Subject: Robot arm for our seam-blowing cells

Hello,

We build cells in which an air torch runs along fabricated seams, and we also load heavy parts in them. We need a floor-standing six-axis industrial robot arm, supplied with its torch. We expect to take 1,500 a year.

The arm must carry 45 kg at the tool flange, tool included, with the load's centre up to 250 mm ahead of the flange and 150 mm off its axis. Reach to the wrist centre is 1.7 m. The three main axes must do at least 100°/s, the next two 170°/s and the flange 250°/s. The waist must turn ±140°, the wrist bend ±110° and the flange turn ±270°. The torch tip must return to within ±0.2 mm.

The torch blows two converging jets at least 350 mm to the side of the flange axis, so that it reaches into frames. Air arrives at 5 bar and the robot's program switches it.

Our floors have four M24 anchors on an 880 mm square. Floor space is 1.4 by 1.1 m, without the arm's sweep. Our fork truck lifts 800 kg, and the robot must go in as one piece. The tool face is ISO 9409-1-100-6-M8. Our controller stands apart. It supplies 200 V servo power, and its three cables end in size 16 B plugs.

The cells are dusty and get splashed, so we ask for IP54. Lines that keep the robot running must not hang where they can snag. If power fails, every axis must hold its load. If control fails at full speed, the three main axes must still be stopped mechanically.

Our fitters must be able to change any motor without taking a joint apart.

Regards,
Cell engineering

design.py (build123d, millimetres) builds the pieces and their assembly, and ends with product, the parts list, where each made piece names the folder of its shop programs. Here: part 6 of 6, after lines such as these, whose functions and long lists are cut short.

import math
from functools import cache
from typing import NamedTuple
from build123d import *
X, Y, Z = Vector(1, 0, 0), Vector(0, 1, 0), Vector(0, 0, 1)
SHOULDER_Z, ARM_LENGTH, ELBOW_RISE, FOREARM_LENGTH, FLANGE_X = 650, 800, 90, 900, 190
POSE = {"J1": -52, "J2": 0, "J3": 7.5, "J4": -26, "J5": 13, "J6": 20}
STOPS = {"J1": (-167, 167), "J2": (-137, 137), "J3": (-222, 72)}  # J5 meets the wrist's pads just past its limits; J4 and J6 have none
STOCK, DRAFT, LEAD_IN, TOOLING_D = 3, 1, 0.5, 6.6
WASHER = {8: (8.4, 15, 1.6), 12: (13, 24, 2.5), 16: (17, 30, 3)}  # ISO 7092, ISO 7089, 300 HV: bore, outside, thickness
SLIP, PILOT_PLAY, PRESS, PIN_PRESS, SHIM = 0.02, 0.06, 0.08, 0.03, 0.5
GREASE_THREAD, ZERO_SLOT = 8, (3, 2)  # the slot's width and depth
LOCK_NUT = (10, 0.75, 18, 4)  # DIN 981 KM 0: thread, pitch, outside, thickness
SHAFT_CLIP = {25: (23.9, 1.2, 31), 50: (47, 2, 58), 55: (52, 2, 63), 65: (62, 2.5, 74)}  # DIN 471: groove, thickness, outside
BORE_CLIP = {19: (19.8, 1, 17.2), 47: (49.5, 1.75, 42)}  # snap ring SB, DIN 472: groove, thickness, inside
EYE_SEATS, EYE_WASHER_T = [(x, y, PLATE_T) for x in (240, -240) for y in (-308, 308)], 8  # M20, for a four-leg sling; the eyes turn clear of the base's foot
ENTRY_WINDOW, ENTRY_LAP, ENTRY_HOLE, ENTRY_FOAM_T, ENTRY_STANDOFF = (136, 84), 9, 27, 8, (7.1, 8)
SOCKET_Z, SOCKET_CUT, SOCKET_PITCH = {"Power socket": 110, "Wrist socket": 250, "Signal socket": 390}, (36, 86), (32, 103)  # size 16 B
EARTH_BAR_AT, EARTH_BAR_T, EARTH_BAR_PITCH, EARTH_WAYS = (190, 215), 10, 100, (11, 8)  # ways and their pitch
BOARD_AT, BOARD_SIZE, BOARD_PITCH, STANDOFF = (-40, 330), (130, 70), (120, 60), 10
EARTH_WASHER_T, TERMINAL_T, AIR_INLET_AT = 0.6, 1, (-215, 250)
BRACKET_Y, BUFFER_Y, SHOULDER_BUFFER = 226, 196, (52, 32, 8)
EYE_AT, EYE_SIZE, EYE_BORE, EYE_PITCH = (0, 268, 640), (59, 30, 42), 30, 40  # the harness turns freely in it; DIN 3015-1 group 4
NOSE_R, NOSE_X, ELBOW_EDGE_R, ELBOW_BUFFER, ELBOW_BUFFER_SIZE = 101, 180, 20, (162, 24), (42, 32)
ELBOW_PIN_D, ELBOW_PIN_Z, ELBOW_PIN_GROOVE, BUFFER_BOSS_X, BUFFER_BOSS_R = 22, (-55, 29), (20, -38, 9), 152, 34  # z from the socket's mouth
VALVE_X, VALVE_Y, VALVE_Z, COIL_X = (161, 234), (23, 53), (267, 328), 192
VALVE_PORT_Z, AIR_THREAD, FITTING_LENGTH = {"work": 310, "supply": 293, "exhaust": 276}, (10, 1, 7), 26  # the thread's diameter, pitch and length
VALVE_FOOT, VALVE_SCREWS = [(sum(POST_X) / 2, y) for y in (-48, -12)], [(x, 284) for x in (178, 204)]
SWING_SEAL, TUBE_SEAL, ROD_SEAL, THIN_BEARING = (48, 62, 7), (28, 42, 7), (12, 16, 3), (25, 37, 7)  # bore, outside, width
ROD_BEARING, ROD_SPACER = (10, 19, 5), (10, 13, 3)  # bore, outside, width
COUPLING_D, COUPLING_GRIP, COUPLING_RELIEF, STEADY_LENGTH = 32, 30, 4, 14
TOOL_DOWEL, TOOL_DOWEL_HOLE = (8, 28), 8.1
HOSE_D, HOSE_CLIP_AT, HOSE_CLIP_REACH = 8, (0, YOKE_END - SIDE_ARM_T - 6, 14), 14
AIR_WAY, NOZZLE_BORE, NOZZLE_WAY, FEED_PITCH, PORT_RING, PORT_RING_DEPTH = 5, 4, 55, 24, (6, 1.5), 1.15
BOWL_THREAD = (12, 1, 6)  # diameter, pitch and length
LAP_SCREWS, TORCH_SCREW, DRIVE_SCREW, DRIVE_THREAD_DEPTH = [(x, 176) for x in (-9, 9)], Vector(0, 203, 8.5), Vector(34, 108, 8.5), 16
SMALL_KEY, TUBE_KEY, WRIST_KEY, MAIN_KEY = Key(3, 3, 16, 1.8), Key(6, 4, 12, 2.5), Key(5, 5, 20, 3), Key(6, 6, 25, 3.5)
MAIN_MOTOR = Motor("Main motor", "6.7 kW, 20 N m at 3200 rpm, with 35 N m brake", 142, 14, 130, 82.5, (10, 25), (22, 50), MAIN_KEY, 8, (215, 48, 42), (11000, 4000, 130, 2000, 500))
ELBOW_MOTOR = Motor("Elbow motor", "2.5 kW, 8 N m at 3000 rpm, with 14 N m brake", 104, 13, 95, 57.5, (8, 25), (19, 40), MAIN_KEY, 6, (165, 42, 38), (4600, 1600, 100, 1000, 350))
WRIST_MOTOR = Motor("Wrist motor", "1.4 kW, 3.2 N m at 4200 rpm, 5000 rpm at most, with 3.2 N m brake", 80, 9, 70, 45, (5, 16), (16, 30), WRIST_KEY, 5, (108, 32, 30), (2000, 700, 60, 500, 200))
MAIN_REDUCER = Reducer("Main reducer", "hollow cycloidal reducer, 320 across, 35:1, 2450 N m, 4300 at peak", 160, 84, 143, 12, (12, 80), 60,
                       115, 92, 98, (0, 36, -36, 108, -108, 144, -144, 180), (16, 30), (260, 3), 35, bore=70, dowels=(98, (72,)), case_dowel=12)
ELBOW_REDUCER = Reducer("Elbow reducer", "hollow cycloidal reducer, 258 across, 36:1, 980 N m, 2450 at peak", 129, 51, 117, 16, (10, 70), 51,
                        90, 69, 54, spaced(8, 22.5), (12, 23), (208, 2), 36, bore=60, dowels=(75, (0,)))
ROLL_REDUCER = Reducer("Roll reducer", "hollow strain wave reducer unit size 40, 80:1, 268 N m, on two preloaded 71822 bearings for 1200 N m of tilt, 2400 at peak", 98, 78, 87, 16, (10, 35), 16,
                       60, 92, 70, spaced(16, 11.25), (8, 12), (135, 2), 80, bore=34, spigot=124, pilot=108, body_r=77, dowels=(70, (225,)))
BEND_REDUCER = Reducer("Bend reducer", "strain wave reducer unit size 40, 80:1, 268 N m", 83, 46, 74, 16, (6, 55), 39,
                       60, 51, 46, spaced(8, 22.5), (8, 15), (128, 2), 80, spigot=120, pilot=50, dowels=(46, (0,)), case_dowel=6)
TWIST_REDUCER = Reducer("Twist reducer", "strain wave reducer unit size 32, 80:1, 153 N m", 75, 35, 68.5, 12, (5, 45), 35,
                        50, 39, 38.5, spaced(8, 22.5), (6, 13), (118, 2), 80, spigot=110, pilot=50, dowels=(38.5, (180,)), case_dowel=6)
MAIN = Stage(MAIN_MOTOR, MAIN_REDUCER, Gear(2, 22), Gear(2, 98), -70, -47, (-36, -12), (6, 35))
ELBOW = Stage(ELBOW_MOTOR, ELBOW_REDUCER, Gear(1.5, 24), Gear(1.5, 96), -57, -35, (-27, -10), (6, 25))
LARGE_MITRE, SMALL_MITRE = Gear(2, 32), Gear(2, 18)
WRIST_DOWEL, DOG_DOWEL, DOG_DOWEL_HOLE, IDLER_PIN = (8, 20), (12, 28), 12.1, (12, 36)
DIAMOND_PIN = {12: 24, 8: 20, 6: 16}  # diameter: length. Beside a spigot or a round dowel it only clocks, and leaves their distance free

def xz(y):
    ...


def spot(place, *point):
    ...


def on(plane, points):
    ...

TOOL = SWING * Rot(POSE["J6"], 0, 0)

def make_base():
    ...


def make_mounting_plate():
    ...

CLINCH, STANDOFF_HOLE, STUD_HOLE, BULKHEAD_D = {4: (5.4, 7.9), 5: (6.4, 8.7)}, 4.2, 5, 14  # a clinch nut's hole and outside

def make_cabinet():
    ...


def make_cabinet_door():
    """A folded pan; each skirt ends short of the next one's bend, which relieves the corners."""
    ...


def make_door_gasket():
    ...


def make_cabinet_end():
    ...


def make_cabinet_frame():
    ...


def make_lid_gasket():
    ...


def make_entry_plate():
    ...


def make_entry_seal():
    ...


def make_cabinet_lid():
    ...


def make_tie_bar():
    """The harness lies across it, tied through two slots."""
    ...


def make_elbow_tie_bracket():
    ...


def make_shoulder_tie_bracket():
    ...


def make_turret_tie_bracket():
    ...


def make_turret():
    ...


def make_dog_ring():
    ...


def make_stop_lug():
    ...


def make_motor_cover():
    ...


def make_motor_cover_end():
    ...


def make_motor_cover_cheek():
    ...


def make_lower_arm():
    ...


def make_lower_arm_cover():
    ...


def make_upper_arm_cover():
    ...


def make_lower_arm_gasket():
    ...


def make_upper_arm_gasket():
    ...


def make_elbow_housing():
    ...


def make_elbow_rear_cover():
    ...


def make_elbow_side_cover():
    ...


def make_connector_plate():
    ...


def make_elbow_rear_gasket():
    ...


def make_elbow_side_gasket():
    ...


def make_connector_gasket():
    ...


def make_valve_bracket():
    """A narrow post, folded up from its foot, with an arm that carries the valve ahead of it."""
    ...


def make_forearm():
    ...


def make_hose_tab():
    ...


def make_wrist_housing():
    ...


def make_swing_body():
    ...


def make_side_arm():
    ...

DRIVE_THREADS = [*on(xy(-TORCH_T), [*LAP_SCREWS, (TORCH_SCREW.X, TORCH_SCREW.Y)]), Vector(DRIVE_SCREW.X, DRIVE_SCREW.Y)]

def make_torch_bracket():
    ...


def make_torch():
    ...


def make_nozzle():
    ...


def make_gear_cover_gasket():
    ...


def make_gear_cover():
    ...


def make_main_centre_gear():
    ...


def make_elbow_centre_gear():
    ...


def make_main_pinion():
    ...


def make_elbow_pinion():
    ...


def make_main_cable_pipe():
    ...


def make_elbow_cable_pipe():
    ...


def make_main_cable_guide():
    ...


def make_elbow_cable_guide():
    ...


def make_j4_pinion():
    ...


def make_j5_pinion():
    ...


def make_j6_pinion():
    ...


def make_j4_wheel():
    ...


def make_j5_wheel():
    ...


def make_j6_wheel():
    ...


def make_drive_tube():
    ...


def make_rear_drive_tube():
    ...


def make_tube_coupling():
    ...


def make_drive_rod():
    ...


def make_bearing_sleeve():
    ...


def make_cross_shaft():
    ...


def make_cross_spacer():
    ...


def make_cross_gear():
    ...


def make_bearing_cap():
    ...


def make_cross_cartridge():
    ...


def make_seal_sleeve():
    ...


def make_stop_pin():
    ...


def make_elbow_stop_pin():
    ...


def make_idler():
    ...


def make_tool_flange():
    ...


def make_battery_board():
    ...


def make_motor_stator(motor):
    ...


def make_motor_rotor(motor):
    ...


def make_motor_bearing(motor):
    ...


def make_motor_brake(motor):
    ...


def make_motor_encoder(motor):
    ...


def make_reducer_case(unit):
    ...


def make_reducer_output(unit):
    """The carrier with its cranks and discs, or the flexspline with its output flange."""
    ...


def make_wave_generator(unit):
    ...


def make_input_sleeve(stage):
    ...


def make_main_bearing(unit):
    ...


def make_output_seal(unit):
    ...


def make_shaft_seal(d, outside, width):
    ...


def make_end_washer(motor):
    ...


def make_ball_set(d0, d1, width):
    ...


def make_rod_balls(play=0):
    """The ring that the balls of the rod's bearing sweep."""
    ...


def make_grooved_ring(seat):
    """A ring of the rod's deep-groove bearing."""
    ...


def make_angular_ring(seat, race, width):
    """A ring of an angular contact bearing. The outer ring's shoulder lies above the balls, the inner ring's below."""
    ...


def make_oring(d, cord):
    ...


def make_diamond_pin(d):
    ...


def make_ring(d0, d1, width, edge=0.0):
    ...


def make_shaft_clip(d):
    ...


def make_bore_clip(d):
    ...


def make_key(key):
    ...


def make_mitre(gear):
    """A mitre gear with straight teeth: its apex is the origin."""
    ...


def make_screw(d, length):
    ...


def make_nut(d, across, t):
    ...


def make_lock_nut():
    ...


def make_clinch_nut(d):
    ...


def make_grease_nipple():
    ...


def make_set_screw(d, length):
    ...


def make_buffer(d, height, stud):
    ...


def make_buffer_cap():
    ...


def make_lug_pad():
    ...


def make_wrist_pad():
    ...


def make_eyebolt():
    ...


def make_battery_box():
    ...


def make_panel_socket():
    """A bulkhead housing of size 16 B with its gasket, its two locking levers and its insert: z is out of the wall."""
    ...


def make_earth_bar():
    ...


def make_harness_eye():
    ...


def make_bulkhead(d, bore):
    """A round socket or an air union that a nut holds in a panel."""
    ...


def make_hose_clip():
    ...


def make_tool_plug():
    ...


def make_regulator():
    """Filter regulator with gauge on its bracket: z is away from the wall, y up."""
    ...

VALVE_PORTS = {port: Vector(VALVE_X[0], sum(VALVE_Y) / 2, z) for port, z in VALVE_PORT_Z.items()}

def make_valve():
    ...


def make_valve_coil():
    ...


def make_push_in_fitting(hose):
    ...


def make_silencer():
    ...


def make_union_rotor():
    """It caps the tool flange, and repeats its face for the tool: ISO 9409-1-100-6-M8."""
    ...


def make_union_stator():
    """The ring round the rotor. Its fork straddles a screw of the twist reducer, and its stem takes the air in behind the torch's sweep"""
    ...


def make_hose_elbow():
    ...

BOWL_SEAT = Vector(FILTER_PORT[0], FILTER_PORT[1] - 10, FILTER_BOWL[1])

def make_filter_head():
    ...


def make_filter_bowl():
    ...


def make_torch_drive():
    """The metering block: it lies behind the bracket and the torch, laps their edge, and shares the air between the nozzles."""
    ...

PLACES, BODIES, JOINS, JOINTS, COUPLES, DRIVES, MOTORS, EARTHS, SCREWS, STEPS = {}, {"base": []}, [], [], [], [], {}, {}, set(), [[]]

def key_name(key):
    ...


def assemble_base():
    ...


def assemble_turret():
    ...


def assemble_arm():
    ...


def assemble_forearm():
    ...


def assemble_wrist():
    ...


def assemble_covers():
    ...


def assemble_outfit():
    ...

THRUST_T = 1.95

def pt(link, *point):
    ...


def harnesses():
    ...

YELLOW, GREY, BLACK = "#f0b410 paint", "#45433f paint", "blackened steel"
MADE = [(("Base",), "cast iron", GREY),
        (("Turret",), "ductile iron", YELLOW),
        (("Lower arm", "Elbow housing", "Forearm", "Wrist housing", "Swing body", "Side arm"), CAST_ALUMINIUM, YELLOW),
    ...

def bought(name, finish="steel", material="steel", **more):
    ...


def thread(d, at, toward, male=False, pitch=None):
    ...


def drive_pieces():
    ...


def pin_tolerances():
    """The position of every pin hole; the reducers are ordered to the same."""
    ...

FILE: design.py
def piece_table():
    return {
        **{name: {"folder": name.lower().replace(" ", "_"), "material": material, "finish": finish} for names, material, finish in MADE for name in names},
        **drive_pieces(),
        **{f"Screw M{d}x{length}": {"bought": f"ISO4762 M{d}x{length}", "finish": BLACK} for d, length in sorted(SCREWS)},
        **{key_name(k): bought(f"parallel key DIN 6885-{1 if k.h == k.w else 3} {k.w} x {k.h} x {k.length}") for k in (SMALL_KEY, TUBE_KEY, WRIST_KEY, MAIN_KEY)},
        **{f"Shaft circlip {d}": bought(f"circlip DIN 471 {d}", BLACK, "spring steel", flexible=True) for d in SHAFT_CLIP},
        **{f"Bore circlip {d}": bought(f"{kind} {d}", BLACK, "spring steel", flexible=True) for d, kind in zip(BORE_CLIP, ("circlip without lugs SB", "circlip DIN 472"))},
        **{f"Bearing {n} {ring} ring": {"bought": f"BEARING {n}"} for n in (6005, 6805) for ring in ("inner", "outer")},
        **{f"Bearing 6800 {part}": bought("deep-groove ball bearing 6800, {} x {} x {}".format(*ROD_BEARING)) for part in ("inner ring", "balls", "outer ring")},
        **{f"Bearing 6908 {ring} ring": bought("ball bearing 6908, 40 x 62 x 12") for ring in ("inner", "outer")},
        **{f"Cross bearing {part}": bought("angular contact ball bearing 7000, 10 x 26 x 8") for part in ("inner ring", "balls", "outer ring")},
        **{f"Needle bearing {part}": bought("needle bearing HK 1210, 12 x 16 x 10") for part in ("cup", "rollers")},
        # The shop has no bevel generator: a gear maker supplies these, with bore and hub to order
        "Large mitre gear": bought("mitre gear, module 2, 32 teeth, hardened and lapped, bore 25 with keyway"),
        "Small mitre gear": bought("mitre gear, module 2, 18 teeth, hardened and lapped, bore 10 with keyway"),
        "Thrust washer": bought("thrust washer 12 x 22 x 2", "bronze", "phosphor bronze"),
        "Shim ring": bought("support ring 25 x 28.5 x 2"),
        "Mitre shim 10": bought("shim ring DIN 988 10 x 16, 0.3 to 0.7 thick"),
        "Mitre shim 25": bought("shim ring 25 x 31, 0.3 to 0.7 thick"),
        "Preload shim": bought("shim ring DIN 988 19 x 26, 0.3 to 0.7 thick"),
        "Lock nut": bought("lock nut DIN 981 KM 0, M10 x 0.75", threads=[thread(LOCK_NUT[0], (0, 0, 0), Z * LOCK_NUT[3], pitch=LOCK_NUT[1])]),
        **{f"Washer M{d}": bought(f"hardened washer, 300 HV, {bore} x {outside} x {t}", BLACK) for d, (bore, outside, t) in WASHER.items()},
        **{name: bought("lip seal DIN 3760 {} x {} x {}".format(*size), "black rubber", "rubber NBR") for name, size in (("Swing seal", SWING_SEAL), ("Tube seal", TUBE_SEAL))},
        "Rod seal": bought("lip seal G {} x {} x {} for needle bearings".format(*ROD_SEAL), "black rubber", "rubber NBR"),
        **{f"Steady bearing {part}": bought(f"sealed needle bearing HK 1214 2RS, 12 x 16 x {STEADY_LENGTH}") for part in ("cup", "rollers")},
        "Rod spacer": bought("ground spacer ring {} x {} x {}".format(*ROD_SPACER)),
        "Screw plug": {"bought": f"ISO4026 M{GREASE_THREAD}x8", "finish": BLACK},  # set with thread sealant
        "O-ring 84x2": {"bought": "ORING 84x2"},
        "O-ring 6x1.5": {"bought": "ORING {}x{}".format(*PORT_RING)},
        # The soft pins are m6 in reamed holes, and drawn at the nominal size
        "Wrist dowel": {"bought": "ISO2338 {}x{}".format(*WRIST_DOWEL)},
        **{f"Diamond pin {d}": bought(f"hardened and ground dowel pin with a diamond head, shank {d} r6, {length} long") for d, length in DIAMOND_PIN.items()},
        "Dog ring dowel": bought("hardened dowel pin ISO 8734 A {} x {}".format(*DOG_DOWEL)),
        "Idler pin": bought("bearing pin {} h6 x {}, through-hardened to 60 HRC and ground".format(*IDLER_PIN), material="bearing steel 100Cr6"),
        "Tool dowel": {"bought": "ISO2338 {}x{}".format(*TOOL_DOWEL)},
        **{f"Clinch nut M{d}": {"bought": f"CLINCH M{d}"} for d in CLINCH},
        "Standoff": {"bought": f"STANDOFF M3x{STANDOFF}"},
        "Entry standoff": {"bought": f"STANDOFF M4x{ENTRY_STANDOFF[1]}"},
        "Earth stud": {"bought": "STUD M5x16"},
        "Earth washer": bought("toothed lock washer DIN 6798 A 5.3", "zinc steel"),
        "Earth nut": {"bought": "ISO4032 M5"},
        "Grease nipple": bought("grease nipple DIN 71412 A M8", "zinc steel", threads=[thread(GREASE_THREAD, (0, 0, 0), Z * -6, True)]),
        "Eyebolt": bought("eyebolt DIN 580 M20, 1200 kg", GREY, threads=[thread(20, (0, 0, 0), Z * -30, True)]),
        "Eyebolt washer": bought("thick washer DIN 7349 21 x 44 x 8", GREY),
        "Shoulder buffer": bought("rubber buffer {} x {} with M{} stud".format(*SHOULDER_BUFFER), "black rubber", "rubber", threads=[thread(8, (0, 0, 0), Z * -12, True)]),
        "Elbow buffer": bought("push-on rubber buffer cap {} x {} for a {} pin".format(*ELBOW_BUFFER_SIZE, ELBOW_PIN_D), "black rubber", "rubber"),
        "Set screw": {"bought": "ISO4026 M8x20", "finish": BLACK},
        "Battery box": bought("panel battery box with four alkaline D cells, 6 V, and a 0.5 A fuse", "black plastic", "ABS", grams=680),
        **{name: bought(f"heavy-duty bulkhead socket 16 B with gasket and two levers, {insert}", GREY, "aluminium", grams=290)
           for name, insert in zip(SOCKET_Z, ("12 poles and earth, 690 V 40 A", "32 poles and earth, 500 V 16 A", "72 poles, 250 V 10 A"))},
        "Earth bar": bought(f"earth terminal bar, {EARTH_WAYS[0]} ways for 10 mm2", "brass", "brass"),
        "Harness eye": bought(f"pipe clamp DIN 3015-1, smooth bore {EYE_BORE}", "black plastic", "PA6"),
        "Tool socket": bought("round panel socket M17, 8 poles", "steel", "zinc", threads=[thread(20, (0, 0, 0), Z * -14, True, 1.5)]),
        "Tool socket nut": bought("lock nut M20 x 1.5", threads=[thread(20, (0, 0, 0), Z * 4, pitch=1.5)]),
        "Tool plug": bought("round plug M17, 8 poles", "black plastic", "PA6"),
        "Air union": bought("bulkhead push-in union for 6 mm hose", "steel", "brass", threads=[thread(BULKHEAD_D, (0, 0, 0), Z * -14, True, 1)]),
        "Air union nut": bought("lock nut M14 x 1", threads=[thread(BULKHEAD_D, (0, 0, 0), Z * 4, pitch=1)]),
        "Hose clip": bought(f"rubber-lined P-clip DIN 3016, {HOSE_D} x 12", "zinc steel"),
        "Filter regulator": bought("air filter regulator G1/4 with gauge and bracket", "dark grey paint", "aluminium", grams=750),
        "Valve": bought("solenoid valve 3/2, 24 V 3 W", "grey paint", "aluminium", grams=220, threads=[
            *[thread(6, p, Y * 14) for p in on(xz(VALVE_Y[0]), VALVE_SCREWS)], *[thread(AIR_THREAD[0], p, X * (AIR_THREAD[2] + 2), pitch=AIR_THREAD[1]) for p in VALVE_PORTS.values()]]),
        "Valve coil": bought("solenoid valve 3/2, 24 V 3 W", "#3a3c3a plastic", "PA6", grams=180),
        **{name: bought(f"{kind}, M10 x 1", finish, material, threads=[thread(AIR_THREAD[0], (0, 0, 0), Z * -AIR_THREAD[2], True, AIR_THREAD[1])]) for name, kind, finish, material in (
            ("Push-in fitting 6", "push-in fitting for 6 mm hose", "steel", "brass"), ("Push-in fitting 8", "push-in fitting for 8 mm hose", "steel", "brass"), ("Silencer", "exhaust silencer", "#2c3c78 plastic", "HDPE"))},
        **{f"Rotary union {part}": bought("rotary union for a robot's tool flange ISO 9409-1-100, one air way, 10 bar", "black paint", "aluminium", grams=grams) for part, grams in (("rotor", 360), ("stator", 250))},
        "Hose elbow": bought("swivel push-in elbow, 45 degrees, for 8 mm hose, M8", "steel", "brass", threads=[thread(8, (0, 0, 0), Z * -6, True)]),
        **{f"Torch filter {part}": bought("air microfilter with flanged head, 10 bar", finish, "aluminium", grams=grams, threads=[thread(BOWL_THREAD[0], BOWL_SEAT, Y * length, part == "bowl", BOWL_THREAD[1])])
           for part, finish, grams, length in (("head", "aluminium", 45, BOWL_THREAD[2] + 2), ("bowl", "black paint", 30, BOWL_THREAD[2]))},
        "Torch drive": bought("air metering block with two outlets, 10 bar", "#9c2f33 paint", "aluminium", grams=800, threads=[thread(6, p, Z * -DRIVE_THREAD_DEPTH) for p in DRIVE_THREADS])}


if __name__ == "__main__":
    for stage_of_work in (assemble_base, assemble_turret, assemble_arm, assemble_forearm, assemble_wrist, assemble_covers, assemble_outfit):
        stage_of_work()
    assembly = Compound(children=[
        *[at * make_base() for at in PLACES["Base"]],  # Base
        *[at * make_tie_bar() for at in PLACES["Tie bar"]],  # Tie bar
        *[at * make_ring(0, 5, 16) for at in PLACES["Earth stud"]],  # Earth stud
        *[at * make_ring(5.3, 10, EARTH_WASHER_T) for at in PLACES["Earth washer"]],  # Earth washer
        *[at * make_nut(5, 8, 4.7) for at in PLACES["Earth nut"]],  # Earth nut
        *[at * make_set_screw(GREASE_THREAD, 8) for at in PLACES["Screw plug"]],  # Screw plug
        *[at * make_stop_pin() for at in PLACES["Stop pin"]],  # Stop pin
        *[at * make_battery_box() for at in PLACES["Battery box"]],  # Battery box
        *[at * make_regulator() for at in PLACES["Filter regulator"]],  # Filter regulator
        *[at * make_cabinet() for at in PLACES["Cabinet"]],  # Cabinet
        *[at * make_cabinet_end() for at in PLACES["Cabinet end"]],  # Cabinet end
        *[at * make_cabinet_frame() for at in PLACES["Cabinet frame"]],  # Cabinet frame
        *[at * make_clinch_nut(5) for at in PLACES["Clinch nut M5"]],  # Clinch nut M5
        *[at * make_clinch_nut(4) for at in PLACES["Clinch nut M4"]],  # Clinch nut M4
        *[at * make_ring(3, STANDOFF_HOLE, STANDOFF) for at in PLACES["Standoff"]],  # Standoff
        *[at * make_battery_board() for at in PLACES["Battery board"]],  # Battery board
        *[at * make_earth_bar() for at in PLACES["Earth bar"]],  # Earth bar
        *[at * make_panel_socket() for at in PLACES["Power socket"]],  # Power socket
        *[at * make_panel_socket() for at in PLACES["Wrist socket"]],  # Wrist socket
        *[at * make_panel_socket() for at in PLACES["Signal socket"]],  # Signal socket
        *[at * make_bulkhead(BULKHEAD_D, 5) for at in PLACES["Air union"]],  # Air union
        *[at * make_nut(BULKHEAD_D, 18, 4) for at in PLACES["Air union nut"]],  # Air union nut
        *[at * make_turret() for at in PLACES["Turret"]],  # Turret
        *[at * make_reducer_case(MAIN_REDUCER) for at in PLACES["Main reducer case"]],  # Main reducer case
        *[at * make_reducer_output(MAIN_REDUCER) for at in PLACES["Main reducer carrier"]],  # Main reducer carrier
        *[at * make_input_sleeve(MAIN) for at in PLACES["Main reducer input sleeve"]],  # Main reducer input sleeve
        *[at * make_output_seal(MAIN_REDUCER) for at in PLACES["Main reducer seal"]],  # Main reducer seal
        *[at * make_main_bearing(MAIN_REDUCER) for at in PLACES["Main reducer bearing"]],  # Main reducer bearing
        *[at * make_main_cable_pipe() for at in PLACES["Main cable pipe"]],  # Main cable pipe
        *[at * make_diamond_pin(12) for at in PLACES["Diamond pin 12"]],  # Diamond pin 12
        *[at * make_diamond_pin(8) for at in PLACES["Diamond pin 8"]],  # Diamond pin 8
        *[at * make_main_centre_gear() for at in PLACES["Main centre gear"]],  # Main centre gear
        *[at * make_oring(*MAIN_REDUCER.oring) for at in PLACES["O-ring 260x3"]],  # O-ring 260x3
        *[at * make_shaft_seal(70, 85, 8) for at in PLACES["Pipe seal 70"]],  # Pipe seal 70
        *[at * make_main_cable_guide() for at in PLACES["Main cable guide"]],  # Main cable guide
        *[at * make_shaft_clip(65) for at in PLACES["Shaft circlip 65"]],  # Shaft circlip 65
        *[at * make_grease_nipple() for at in PLACES["Grease nipple"]],  # Grease nipple
        *[at * make_ring(0, *DOG_DOWEL, 1.2) for at in PLACES["Dog ring dowel"]],  # Dog ring dowel
        *[at * make_dog_ring() for at in PLACES["Dog ring"]],  # Dog ring
        *[at * make_stop_lug() for at in PLACES["Stop lug"]],  # Stop lug
        *[at * make_lug_pad() for at in PLACES["Lug pad"]],  # Lug pad
        *[at * make_buffer(*SHOULDER_BUFFER) for at in PLACES["Shoulder buffer"]],  # Shoulder buffer
        *[at * make_turret_tie_bracket() for at in PLACES["Turret tie bracket"]],  # Turret tie bracket
        *[at * make_shoulder_tie_bracket() for at in PLACES["Shoulder tie bracket"]],  # Shoulder tie bracket
        *[at * make_motor_stator(MAIN_MOTOR) for at in PLACES["Main motor stator"]],  # Main motor stator
        *[at * make_motor_rotor(MAIN_MOTOR) for at in PLACES["Main motor rotor"]],  # Main motor rotor
        *[at * make_motor_brake(MAIN_MOTOR) for at in PLACES["Main motor brake"]],  # Main motor brake
        *[at * make_motor_encoder(MAIN_MOTOR) for at in PLACES["Main motor encoder"]],  # Main motor encoder
        *[at * make_motor_bearing(MAIN_MOTOR) for at in PLACES["Main motor bearing"]],  # Main motor bearing
        *[at * make_oring(130, 1.5) for at in PLACES["O-ring 130x1.5"]],  # O-ring 130x1.5
        *[at * make_key(MAIN_KEY) for at in PLACES["Key 6x6x25"]],  # Key 6x6x25
        *[at * make_main_pinion() for at in PLACES["Main pinion"]],  # Main pinion
        *[at * make_end_washer(MAIN_MOTOR) for at in PLACES["End washer M8"]],  # End washer M8
        *[at * make_lower_arm() for at in PLACES["Lower arm"]],  # Lower arm
        *[at * make_harness_eye() for at in PLACES["Harness eye"]],  # Harness eye
        *[at * make_elbow_housing() for at in PLACES["Elbow housing"]],  # Elbow housing
        *[at * make_reducer_case(ELBOW_REDUCER) for at in PLACES["Elbow reducer case"]],  # Elbow reducer case
        *[at * make_reducer_output(ELBOW_REDUCER) for at in PLACES["Elbow reducer carrier"]],  # Elbow reducer carrier
        *[at * make_input_sleeve(ELBOW) for at in PLACES["Elbow reducer input sleeve"]],  # Elbow reducer input sleeve
        *[at * make_output_seal(ELBOW_REDUCER) for at in PLACES["Elbow reducer seal"]],  # Elbow reducer seal
        *[at * make_main_bearing(ELBOW_REDUCER) for at in PLACES["Elbow reducer bearing"]],  # Elbow reducer bearing
        *[at * make_elbow_cable_pipe() for at in PLACES["Elbow cable pipe"]],  # Elbow cable pipe
        *[at * make_elbow_centre_gear() for at in PLACES["Elbow centre gear"]],  # Elbow centre gear
        *[at * make_oring(*ELBOW_REDUCER.oring) for at in PLACES["O-ring 208x2"]],  # O-ring 208x2
        *[at * make_shaft_seal(60, 75, 8) for at in PLACES["Pipe seal 60"]],  # Pipe seal 60
        *[at * make_elbow_cable_guide() for at in PLACES["Elbow cable guide"]],  # Elbow cable guide
        *[at * make_shaft_clip(55) for at in PLACES["Shaft circlip 55"]],  # Shaft circlip 55
        *[at * make_elbow_stop_pin() for at in PLACES["Elbow stop pin"]],  # Elbow stop pin
        *[at * make_set_screw(8, 20) for at in PLACES["Set screw"]],  # Set screw
        *[at * make_buffer_cap() for at in PLACES["Elbow buffer"]],  # Elbow buffer
        *[at * make_motor_stator(ELBOW_MOTOR) for at in PLACES["Elbow motor stator"]],  # Elbow motor stator
        *[at * make_motor_rotor(ELBOW_MOTOR) for at in PLACES["Elbow motor rotor"]],  # Elbow motor rotor
        *[at * make_motor_brake(ELBOW_MOTOR) for at in PLACES["Elbow motor brake"]],  # Elbow motor brake
        *[at * make_motor_encoder(ELBOW_MOTOR) for at in PLACES["Elbow motor encoder"]],  # Elbow motor encoder
        *[at * make_motor_bearing(ELBOW_MOTOR) for at in PLACES["Elbow motor bearing"]],  # Elbow motor bearing
        *[at * make_oring(95, 1.5) for at in PLACES["O-ring 95x1.5"]],  # O-ring 95x1.5
        *[at * make_elbow_pinion() for at in PLACES["Elbow pinion"]],  # Elbow pinion
        *[at * make_end_washer(ELBOW_MOTOR) for at in PLACES["End washer M6"]],  # End washer M6
        *[at * make_elbow_tie_bracket() for at in PLACES["Elbow tie bracket"]],  # Elbow tie bracket
        *[at * make_reducer_case(ROLL_REDUCER) for at in PLACES["Roll reducer case"]],  # Roll reducer case
        *[at * make_reducer_output(ROLL_REDUCER) for at in PLACES["Roll reducer output"]],  # Roll reducer output
        *[at * make_wave_generator(ROLL_REDUCER) for at in PLACES["Roll reducer wave generator"]],  # Roll reducer wave generator
        *[at * make_output_seal(ROLL_REDUCER) for at in PLACES["Roll reducer seal"]],  # Roll reducer seal
        *[at * make_main_bearing(ROLL_REDUCER) for at in PLACES["Roll reducer bearing"]],  # Roll reducer bearing
        *[at * make_oring(135, 2) for at in PLACES["O-ring 135x2"]],  # O-ring 135x2
        *[at * make_key(TUBE_KEY) for at in PLACES["Key 6x4x12"]],  # Key 6x4x12
        *[at * make_j4_wheel() for at in PLACES["J4 wheel"]],  # J4 wheel

        *[at * make_shaft_clip(50) for at in PLACES["Shaft circlip 50"]],  # Shaft circlip 50
        *[at * make_ring(0, *WRIST_DOWEL, 0.8) for at in PLACES["Wrist dowel"]],  # Wrist dowel
        *[at * make_shaft_seal(*TUBE_SEAL) for at in PLACES["Tube seal"]],  # Tube seal
        *[at * make_forearm() for at in PLACES["Forearm"]],  # Forearm
        *[at * make_drive_tube() for at in PLACES["Drive tube"]],  # Drive tube
        *[at * make_rear_drive_tube() for at in PLACES["Rear drive tube"]],  # Rear drive tube
        *[at * make_tube_coupling() for at in PLACES["Tube coupling"]],  # Tube coupling
        *[at * make_ring(15.04, 16.04, STEADY_LENGTH) for at in PLACES["Steady bearing cup"]],  # Steady bearing cup
        *[at * make_ring(12.04, 15, STEADY_LENGTH, 0.3) for at in PLACES["Steady bearing rollers"]],  # Steady bearing rollers
        *[at * make_grooved_ring(ROD_BEARING[1]) for at in PLACES["Bearing 6800 outer ring"]],  # Bearing 6800 outer ring
        *[at * make_rod_balls() for at in PLACES["Bearing 6800 balls"]],  # Bearing 6800 balls
        *[at * make_grooved_ring(ROD_BEARING[0]) for at in PLACES["Bearing 6800 inner ring"]],  # Bearing 6800 inner ring
        *[at * make_bore_clip(19) for at in PLACES["Bore circlip 19"]],  # Bore circlip 19
        *[at * make_ring(*ROD_SPACER) for at in PLACES["Rod spacer"]],  # Rod spacer
        *[at * make_ring(15.04, 16.04, 10) for at in PLACES["Needle bearing cup"]],  # Needle bearing cup
        *[at * make_ring(12.04, 15, 10, 0.3) for at in PLACES["Needle bearing rollers"]],  # Needle bearing rollers
        *[at * make_ring(ROD_SEAL[0] - 0.2, ROD_SEAL[1] + 0.2, ROD_SEAL[2], LEAD_IN) for at in PLACES["Rod seal"]],  # Rod seal
        *[at * make_bearing_sleeve() for at in PLACES["Bearing sleeve"]],  # Bearing sleeve
        *[at * make_ring(32.1, 47, 12, LEAD_IN) for at in PLACES["Bearing 6005 outer ring"]],  # Bearing 6005 outer ring
        *[at * make_ring(25, 32, 12, LEAD_IN) for at in PLACES["Bearing 6005 inner ring"]],  # Bearing 6005 inner ring
        *[at * make_bore_clip(47) for at in PLACES["Bore circlip 47"]],  # Bore circlip 47
        *[at * make_ring(25.1, 31, SHIM) for at in PLACES["Mitre shim 25"]],  # Mitre shim 25
        *[at * make_mitre(LARGE_MITRE) for at in PLACES["Large mitre gear"]],  # Large mitre gear
        *[at * make_shaft_clip(25) for at in PLACES["Shaft circlip 25"]],  # Shaft circlip 25
        *[at * make_drive_rod() for at in PLACES["Drive rod"]],  # Drive rod
        *[at * make_ring(12.1, 22, THRUST_T) for at in PLACES["Thrust washer"]],  # Thrust washer
        *[at * make_ring(10.1, 16, SHIM) for at in PLACES["Mitre shim 10"]],  # Mitre shim 10
        *[at * make_key(SMALL_KEY) for at in PLACES["Key 3x3x16"]],  # Key 3x3x16
        *[at * make_mitre(SMALL_MITRE) for at in PLACES["Small mitre gear"]],  # Small mitre gear
        *[at * make_lock_nut() for at in PLACES["Lock nut"]],  # Lock nut
        *[at * make_ring(28.9, 37, 7, 0.3) for at in PLACES["Bearing 6805 outer ring"]],  # Bearing 6805 outer ring
        *[at * make_ring(25, 28.8, 7, 0.3) for at in PLACES["Bearing 6805 inner ring"]],  # Bearing 6805 inner ring
        *[at * make_ring(25.1, 28.5, 2) for at in PLACES["Shim ring"]],  # Shim ring
        *[at * make_j5_wheel() for at in PLACES["J5 wheel"]],  # J5 wheel
        *[at * make_j6_wheel() for at in PLACES["J6 wheel"]],  # J6 wheel
        *[at * make_motor_stator(WRIST_MOTOR) for at in PLACES["Wrist motor stator"]],  # Wrist motor stator
        *[at * make_motor_rotor(WRIST_MOTOR) for at in PLACES["Wrist motor rotor"]],  # Wrist motor rotor
        *[at * make_motor_brake(WRIST_MOTOR) for at in PLACES["Wrist motor brake"]],  # Wrist motor brake
        *[at * make_motor_encoder(WRIST_MOTOR) for at in PLACES["Wrist motor encoder"]],  # Wrist motor encoder
        *[at * make_motor_bearing(WRIST_MOTOR) for at in PLACES["Wrist motor bearing"]],  # Wrist motor bearing
        *[at * make_oring(70, 1.5) for at in PLACES["O-ring 70x1.5"]],  # O-ring 70x1.5
        *[at * make_key(WRIST_KEY) for at in PLACES["Key 5x5x20"]],  # Key 5x5x20
        *[at * make_j4_pinion() for at in PLACES["J4 pinion"]],  # J4 pinion
        *[at * make_end_washer(WRIST_MOTOR) for at in PLACES["End washer M5"]],  # End washer M5
        *[at * make_j5_pinion() for at in PLACES["J5 pinion"]],  # J5 pinion
        *[at * make_j6_pinion() for at in PLACES["J6 pinion"]],  # J6 pinion
        *[at * make_oring(84, 2) for at in PLACES["O-ring 84x2"]],  # O-ring 84x2
        *[at * make_wrist_housing() for at in PLACES["Wrist housing"]],  # Wrist housing
        *[at * make_wrist_pad() for at in PLACES["Wrist pad"]],  # Wrist pad
        *[at * make_seal_sleeve() for at in PLACES["Seal sleeve"]],  # Seal sleeve
        *[at * make_cross_shaft() for at in PLACES["Cross shaft"]],  # Cross shaft
        *[at * make_angular_ring(26, 21, 8) for at in PLACES["Cross bearing outer ring"]],  # Cross bearing outer ring
        *[at * make_ball_set(15.24, 20.96, 8) for at in PLACES["Cross bearing balls"]],  # Cross bearing balls
        *[at * make_angular_ring(10, 15.2, 8) for at in PLACES["Cross bearing inner ring"]],  # Cross bearing inner ring
        *[at * make_cross_spacer() for at in PLACES["Cross spacer"]],  # Cross spacer
        *[at * make_ring(19, 25.9, SHIM) for at in PLACES["Preload shim"]],  # Preload shim
        *[at * make_bearing_cap() for at in PLACES["Bearing cap"]],  # Bearing cap
        *[at * make_hose_tab() for at in PLACES["Hose tab"]],  # Hose tab
        *[at * make_reducer_case(BEND_REDUCER) for at in PLACES["Bend reducer case"]],  # Bend reducer case
        *[at * make_reducer_output(BEND_REDUCER) for at in PLACES["Bend reducer output"]],  # Bend reducer output
        *[at * make_wave_generator(BEND_REDUCER) for at in PLACES["Bend reducer wave generator"]],  # Bend reducer wave generator
        *[at * make_output_seal(BEND_REDUCER) for at in PLACES["Bend reducer seal"]],  # Bend reducer seal
        *[at * make_main_bearing(BEND_REDUCER) for at in PLACES["Bend reducer bearing"]],  # Bend reducer bearing
        *[at * make_diamond_pin(6) for at in PLACES["Diamond pin 6"]],  # Diamond pin 6
        *[at * make_oring(128, 2) for at in PLACES["O-ring 128x2"]],  # O-ring 128x2
        *[at * make_swing_body() for at in PLACES["Swing body"]],  # Swing body
        *[at * make_ring(47.1, 62, 12, LEAD_IN) for at in PLACES["Bearing 6908 outer ring"]],  # Bearing 6908 outer ring
        *[at * make_ring(40, 47, 12, LEAD_IN) for at in PLACES["Bearing 6908 inner ring"]],  # Bearing 6908 inner ring
        *[at * make_shaft_seal(*SWING_SEAL) for at in PLACES["Swing seal"]],  # Swing seal
        *[at * make_ring(0, *IDLER_PIN, 1.2) for at in PLACES["Idler pin"]],  # Idler pin
        *[at * make_cross_cartridge() for at in PLACES["Cross cartridge"]],  # Cross cartridge
        *[at * make_side_arm() for at in PLACES["Side arm"]],  # Side arm
        *[at * make_cross_gear() for at in PLACES["Cross gear"]],  # Cross gear
        *[at * make_idler() for at in PLACES["Idler"]],  # Idler
        *[at * make_gear_cover_gasket() for at in PLACES["Gear cover gasket"]],  # Gear cover gasket
        *[at * make_gear_cover() for at in PLACES["Gear cover"]],  # Gear cover
        *[at * make_reducer_case(TWIST_REDUCER) for at in PLACES["Twist reducer case"]],  # Twist reducer case
        *[at * make_reducer_output(TWIST_REDUCER) for at in PLACES["Twist reducer output"]],  # Twist reducer output
        *[at * make_wave_generator(TWIST_REDUCER) for at in PLACES["Twist reducer wave generator"]],  # Twist reducer wave generator
        *[at * make_output_seal(TWIST_REDUCER) for at in PLACES["Twist reducer seal"]],  # Twist reducer seal
        *[at * make_main_bearing(TWIST_REDUCER) for at in PLACES["Twist reducer bearing"]],  # Twist reducer bearing
        *[at * make_oring(118, 2) for at in PLACES["O-ring 118x2"]],  # O-ring 118x2
        *[at * make_tool_flange() for at in PLACES["Tool flange"]],  # Tool flange
        *[at * make_ring(0, *TOOL_DOWEL, 0.8) for at in PLACES["Tool dowel"]],  # Tool dowel
        *[at * make_connector_plate() for at in PLACES["Connector plate"]],  # Connector plate
        *[at * make_bulkhead(20, 15) for at in PLACES["Tool socket"]],  # Tool socket
        *[at * make_nut(20, 24, 4) for at in PLACES["Tool socket nut"]],  # Tool socket nut
        *[at * make_tool_plug() for at in PLACES["Tool plug"]],  # Tool plug
        *[at * make_lower_arm_gasket() for at in PLACES["Lower arm gasket"]],  # Lower arm gasket
        *[at * make_upper_arm_gasket() for at in PLACES["Upper arm gasket"]],  # Upper arm gasket
        *[at * make_elbow_rear_gasket() for at in PLACES["Elbow rear gasket"]],  # Elbow rear gasket
        *[at * make_elbow_side_gasket() for at in PLACES["Elbow side gasket"]],  # Elbow side gasket
        *[at * make_connector_gasket() for at in PLACES["Connector gasket"]],  # Connector gasket
        *[at * make_entry_seal() for at in PLACES["Entry seal"]],  # Entry seal
        *[at * make_entry_plate() for at in PLACES["Entry plate"]],  # Entry plate
        *[at * make_ring(4, *ENTRY_STANDOFF) for at in PLACES["Entry standoff"]],  # Entry standoff
        *[at * make_elbow_rear_cover() for at in PLACES["Elbow rear cover"]],  # Elbow rear cover
        *[at * make_elbow_side_cover() for at in PLACES["Elbow side cover"]],  # Elbow side cover
        *[at * make_lower_arm_cover() for at in PLACES["Lower arm cover"]],  # Lower arm cover
        *[at * make_upper_arm_cover() for at in PLACES["Upper arm cover"]],  # Upper arm cover
        *[at * make_motor_cover() for at in PLACES["Motor cover"]],  # Motor cover
        *[at * make_motor_cover_end() for at in PLACES["Motor cover end"]],  # Motor cover end
        *[at * make_motor_cover_cheek() for at in PLACES["Motor cover cheek"]],  # Motor cover cheek
        *[at * make_lid_gasket() for at in PLACES["Lid gasket"]],  # Lid gasket
        *[at * make_cabinet_lid() for at in PLACES["Cabinet lid"]],  # Cabinet lid
        *[at * make_door_gasket() for at in PLACES["Door gasket"]],  # Door gasket
        *[at * make_cabinet_door() for at in PLACES["Cabinet door"]],  # Cabinet door
        *[at * make_mounting_plate() for at in PLACES["Mounting plate"]],  # Mounting plate
        *[at * make_ring(21, 44, EYE_WASHER_T) for at in PLACES["Eyebolt washer"]],  # Eyebolt washer
        *[at * make_eyebolt() for at in PLACES["Eyebolt"]],  # Eyebolt
        *[at * make_valve_bracket() for at in PLACES["Valve bracket"]],  # Valve bracket
        *[at * make_valve() for at in PLACES["Valve"]],  # Valve
        *[at * make_valve_coil() for at in PLACES["Valve coil"]],  # Valve coil
        *[at * make_push_in_fitting(6) for at in PLACES["Push-in fitting 6"]],  # Push-in fitting 6
        *[at * make_push_in_fitting(8) for at in PLACES["Push-in fitting 8"]],  # Push-in fitting 8
        *[at * make_silencer() for at in PLACES["Silencer"]],  # Silencer
        *[at * make_hose_clip() for at in PLACES["Hose clip"]],  # Hose clip
        *[at * make_torch_bracket() for at in PLACES["Torch bracket"]],  # Torch bracket
        *[at * make_torch_drive() for at in PLACES["Torch drive"]],  # Torch drive
        *[at * make_torch() for at in PLACES["Torch"]],  # Torch
        *[at * make_nozzle() for at in PLACES["Nozzle"]],  # Nozzle
        *[at * make_union_rotor() for at in PLACES["Rotary union rotor"]],  # Rotary union rotor
        *[at * make_union_stator() for at in PLACES["Rotary union stator"]],  # Rotary union stator
        *[at * make_hose_elbow() for at in PLACES["Hose elbow"]],  # Hose elbow
        *[at * make_filter_head() for at in PLACES["Torch filter head"]],  # Torch filter head
        *[at * make_filter_bowl() for at in PLACES["Torch filter bowl"]],  # Torch filter bowl
        *[at * make_oring(*PORT_RING) for at in PLACES["O-ring 6x1.5"]],  # O-ring 6x1.5
        *[at * make_ring(*WASHER[8]) for at in PLACES["Washer M8"]],  # Washer M8
        *[at * make_ring(*WASHER[12]) for at in PLACES["Washer M12"]],  # Washer M12
        *[at * make_ring(*WASHER[16]) for at in PLACES["Washer M16"]],  # Washer M16
        *[at * make_screw(6, 16) for at in PLACES["Screw M6x16"]],  # Screw M6x16
        *[at * make_screw(3, 16) for at in PLACES["Screw M3x16"]],  # Screw M3x16
        *[at * make_screw(4, 10) for at in PLACES["Screw M4x10"]],  # Screw M4x10
        *[at * make_screw(4, 12) for at in PLACES["Screw M4x12"]],  # Screw M4x12
        *[at * make_screw(3, 10) for at in PLACES["Screw M3x10"]],  # Screw M3x10
        *[at * make_screw(8, 20) for at in PLACES["Screw M8x20"]],  # Screw M8x20
        *[at * make_screw(6, 35) for at in PLACES["Screw M6x35"]],  # Screw M6x35
        *[at * make_screw(6, 10) for at in PLACES["Screw M6x10"]],  # Screw M6x10
        *[at * make_screw(12, 80) for at in PLACES["Screw M12x80"]],  # Screw M12x80
        *[at * make_screw(10, 35) for at in PLACES["Screw M10x35"]],  # Screw M10x35
        *[at * make_screw(8, 35) for at in PLACES["Screw M8x35"]],  # Screw M8x35
        *[at * make_screw(16, 60) for at in PLACES["Screw M16x60"]],  # Screw M16x60
        *[at * make_screw(8, 30) for at in PLACES["Screw M8x30"]],  # Screw M8x30
        *[at * make_screw(10, 25) for at in PLACES["Screw M10x25"]],  # Screw M10x25
        *[at * make_screw(16, 55) for at in PLACES["Screw M16x55"]],  # Screw M16x55
        *[at * make_screw(6, 25) for at in PLACES["Screw M6x25"]],  # Screw M6x25
        *[at * make_screw(10, 70) for at in PLACES["Screw M10x70"]],  # Screw M10x70
        *[at * make_screw(12, 45) for at in PLACES["Screw M12x45"]],  # Screw M12x45
        *[at * make_screw(8, 25) for at in PLACES["Screw M8x25"]],  # Screw M8x25
        *[at * make_screw(5, 80) for at in PLACES["Screw M5x80"]],  # Screw M5x80
        *[at * make_screw(5, 16) for at in PLACES["Screw M5x16"]],  # Screw M5x16
        *[at * make_screw(5, 35) for at in PLACES["Screw M5x35"]],  # Screw M5x35
        *[at * make_screw(5, 20) for at in PLACES["Screw M5x20"]],  # Screw M5x20
        *[at * make_screw(6, 55) for at in PLACES["Screw M6x55"]],  # Screw M6x55
        *[at * make_screw(5, 45) for at in PLACES["Screw M5x45"]],  # Screw M5x45
        *[at * make_screw(6, 20) for at in PLACES["Screw M6x20"]],  # Screw M6x20
        *[at * make_screw(6, 12) for at in PLACES["Screw M6x12"]],  # Screw M6x12
        *[at * make_screw(5, 10) for at in PLACES["Screw M5x10"]],  # Screw M5x10
        *[at * make_screw(20, 45) for at in PLACES["Screw M20x45"]],  # Screw M20x45
        *[at * make_screw(6, 45) for at in PLACES["Screw M6x45"]],  # Screw M6x45
    ])
    product = {
        "name": "Six-axis industrial robot, M-710i type",
        "yearly": 1500,
        "pieces": piece_table(),
        "bodies": BODIES,
        "joins": JOINS,
        "joints": JOINTS,
        "stops": [{"joint": joint, "at": stop - POSE[joint], "between": [f"{pad}-{n}", mate]}
                  for joint, pad, copies, mate in (("J1", "Lug pad", (2, 1), "Stop pin-1"), ("J2", "Shoulder buffer", (2, 1), "Lower arm-1"), ("J3", "Elbow buffer", (1, 1), "Lower arm-1"))
                  for stop, n in zip(STOPS[joint], copies)],
        "couples": COUPLES,
        "tolerances": pin_tolerances(),
        "drives": DRIVES,
        "tools": [{"on": "Tool flange-1", "at": list(spot(TOOL, FLANGE_X, 0, 0)), "payload_kg": 45}],
        "harnesses": harnesses(),
        "order": STEPS[0],
        "stands": False,
        "mounted": ["Mounting plate-1"],  # anchored to the floor for work
        "show": [{"move": {"J1": 20, "J2": 20, "J3": 5, "J4": 26, "J5": -30, "J6": 160}, "seconds": 1.5},
                 {"move": {"J1": 25, "J2": 35, "J3": 0, "J5": -50}, "seconds": 0.8},
                 {"move": {"J1": 52, "J2": 22, "J3": 20, "J5": -58}, "seconds": 1, "steady": True},
                 {"move": {"J1": 79, "J2": 35, "J3": 0, "J5": -50}, "seconds": 1, "steady": True},
                 {"move": {"J1": 40, "J2": -10, "J3": -20, "J4": 120, "J5": 30, "J6": -160}, "seconds": 1.5},
                 {"move": {j: 0 for j in POSE}, "seconds": 1.2}],
        # 535 kg for the arm is an estimate; plate, eyebolts, torch and air parts add 195 kg.
        "spec": {"grams": 730000, "volts": 200, "ip": 54, "mates": [["Tool flange-1", "PCD 100"]],
                 "flows": [{"of": "air", "bar": 5, "in": pt(PLACES["Air union"][0], 0, 0, 12), "out": pt(PLACES["Air union"][1], 0, 0, 12), "bore": 4}]}}
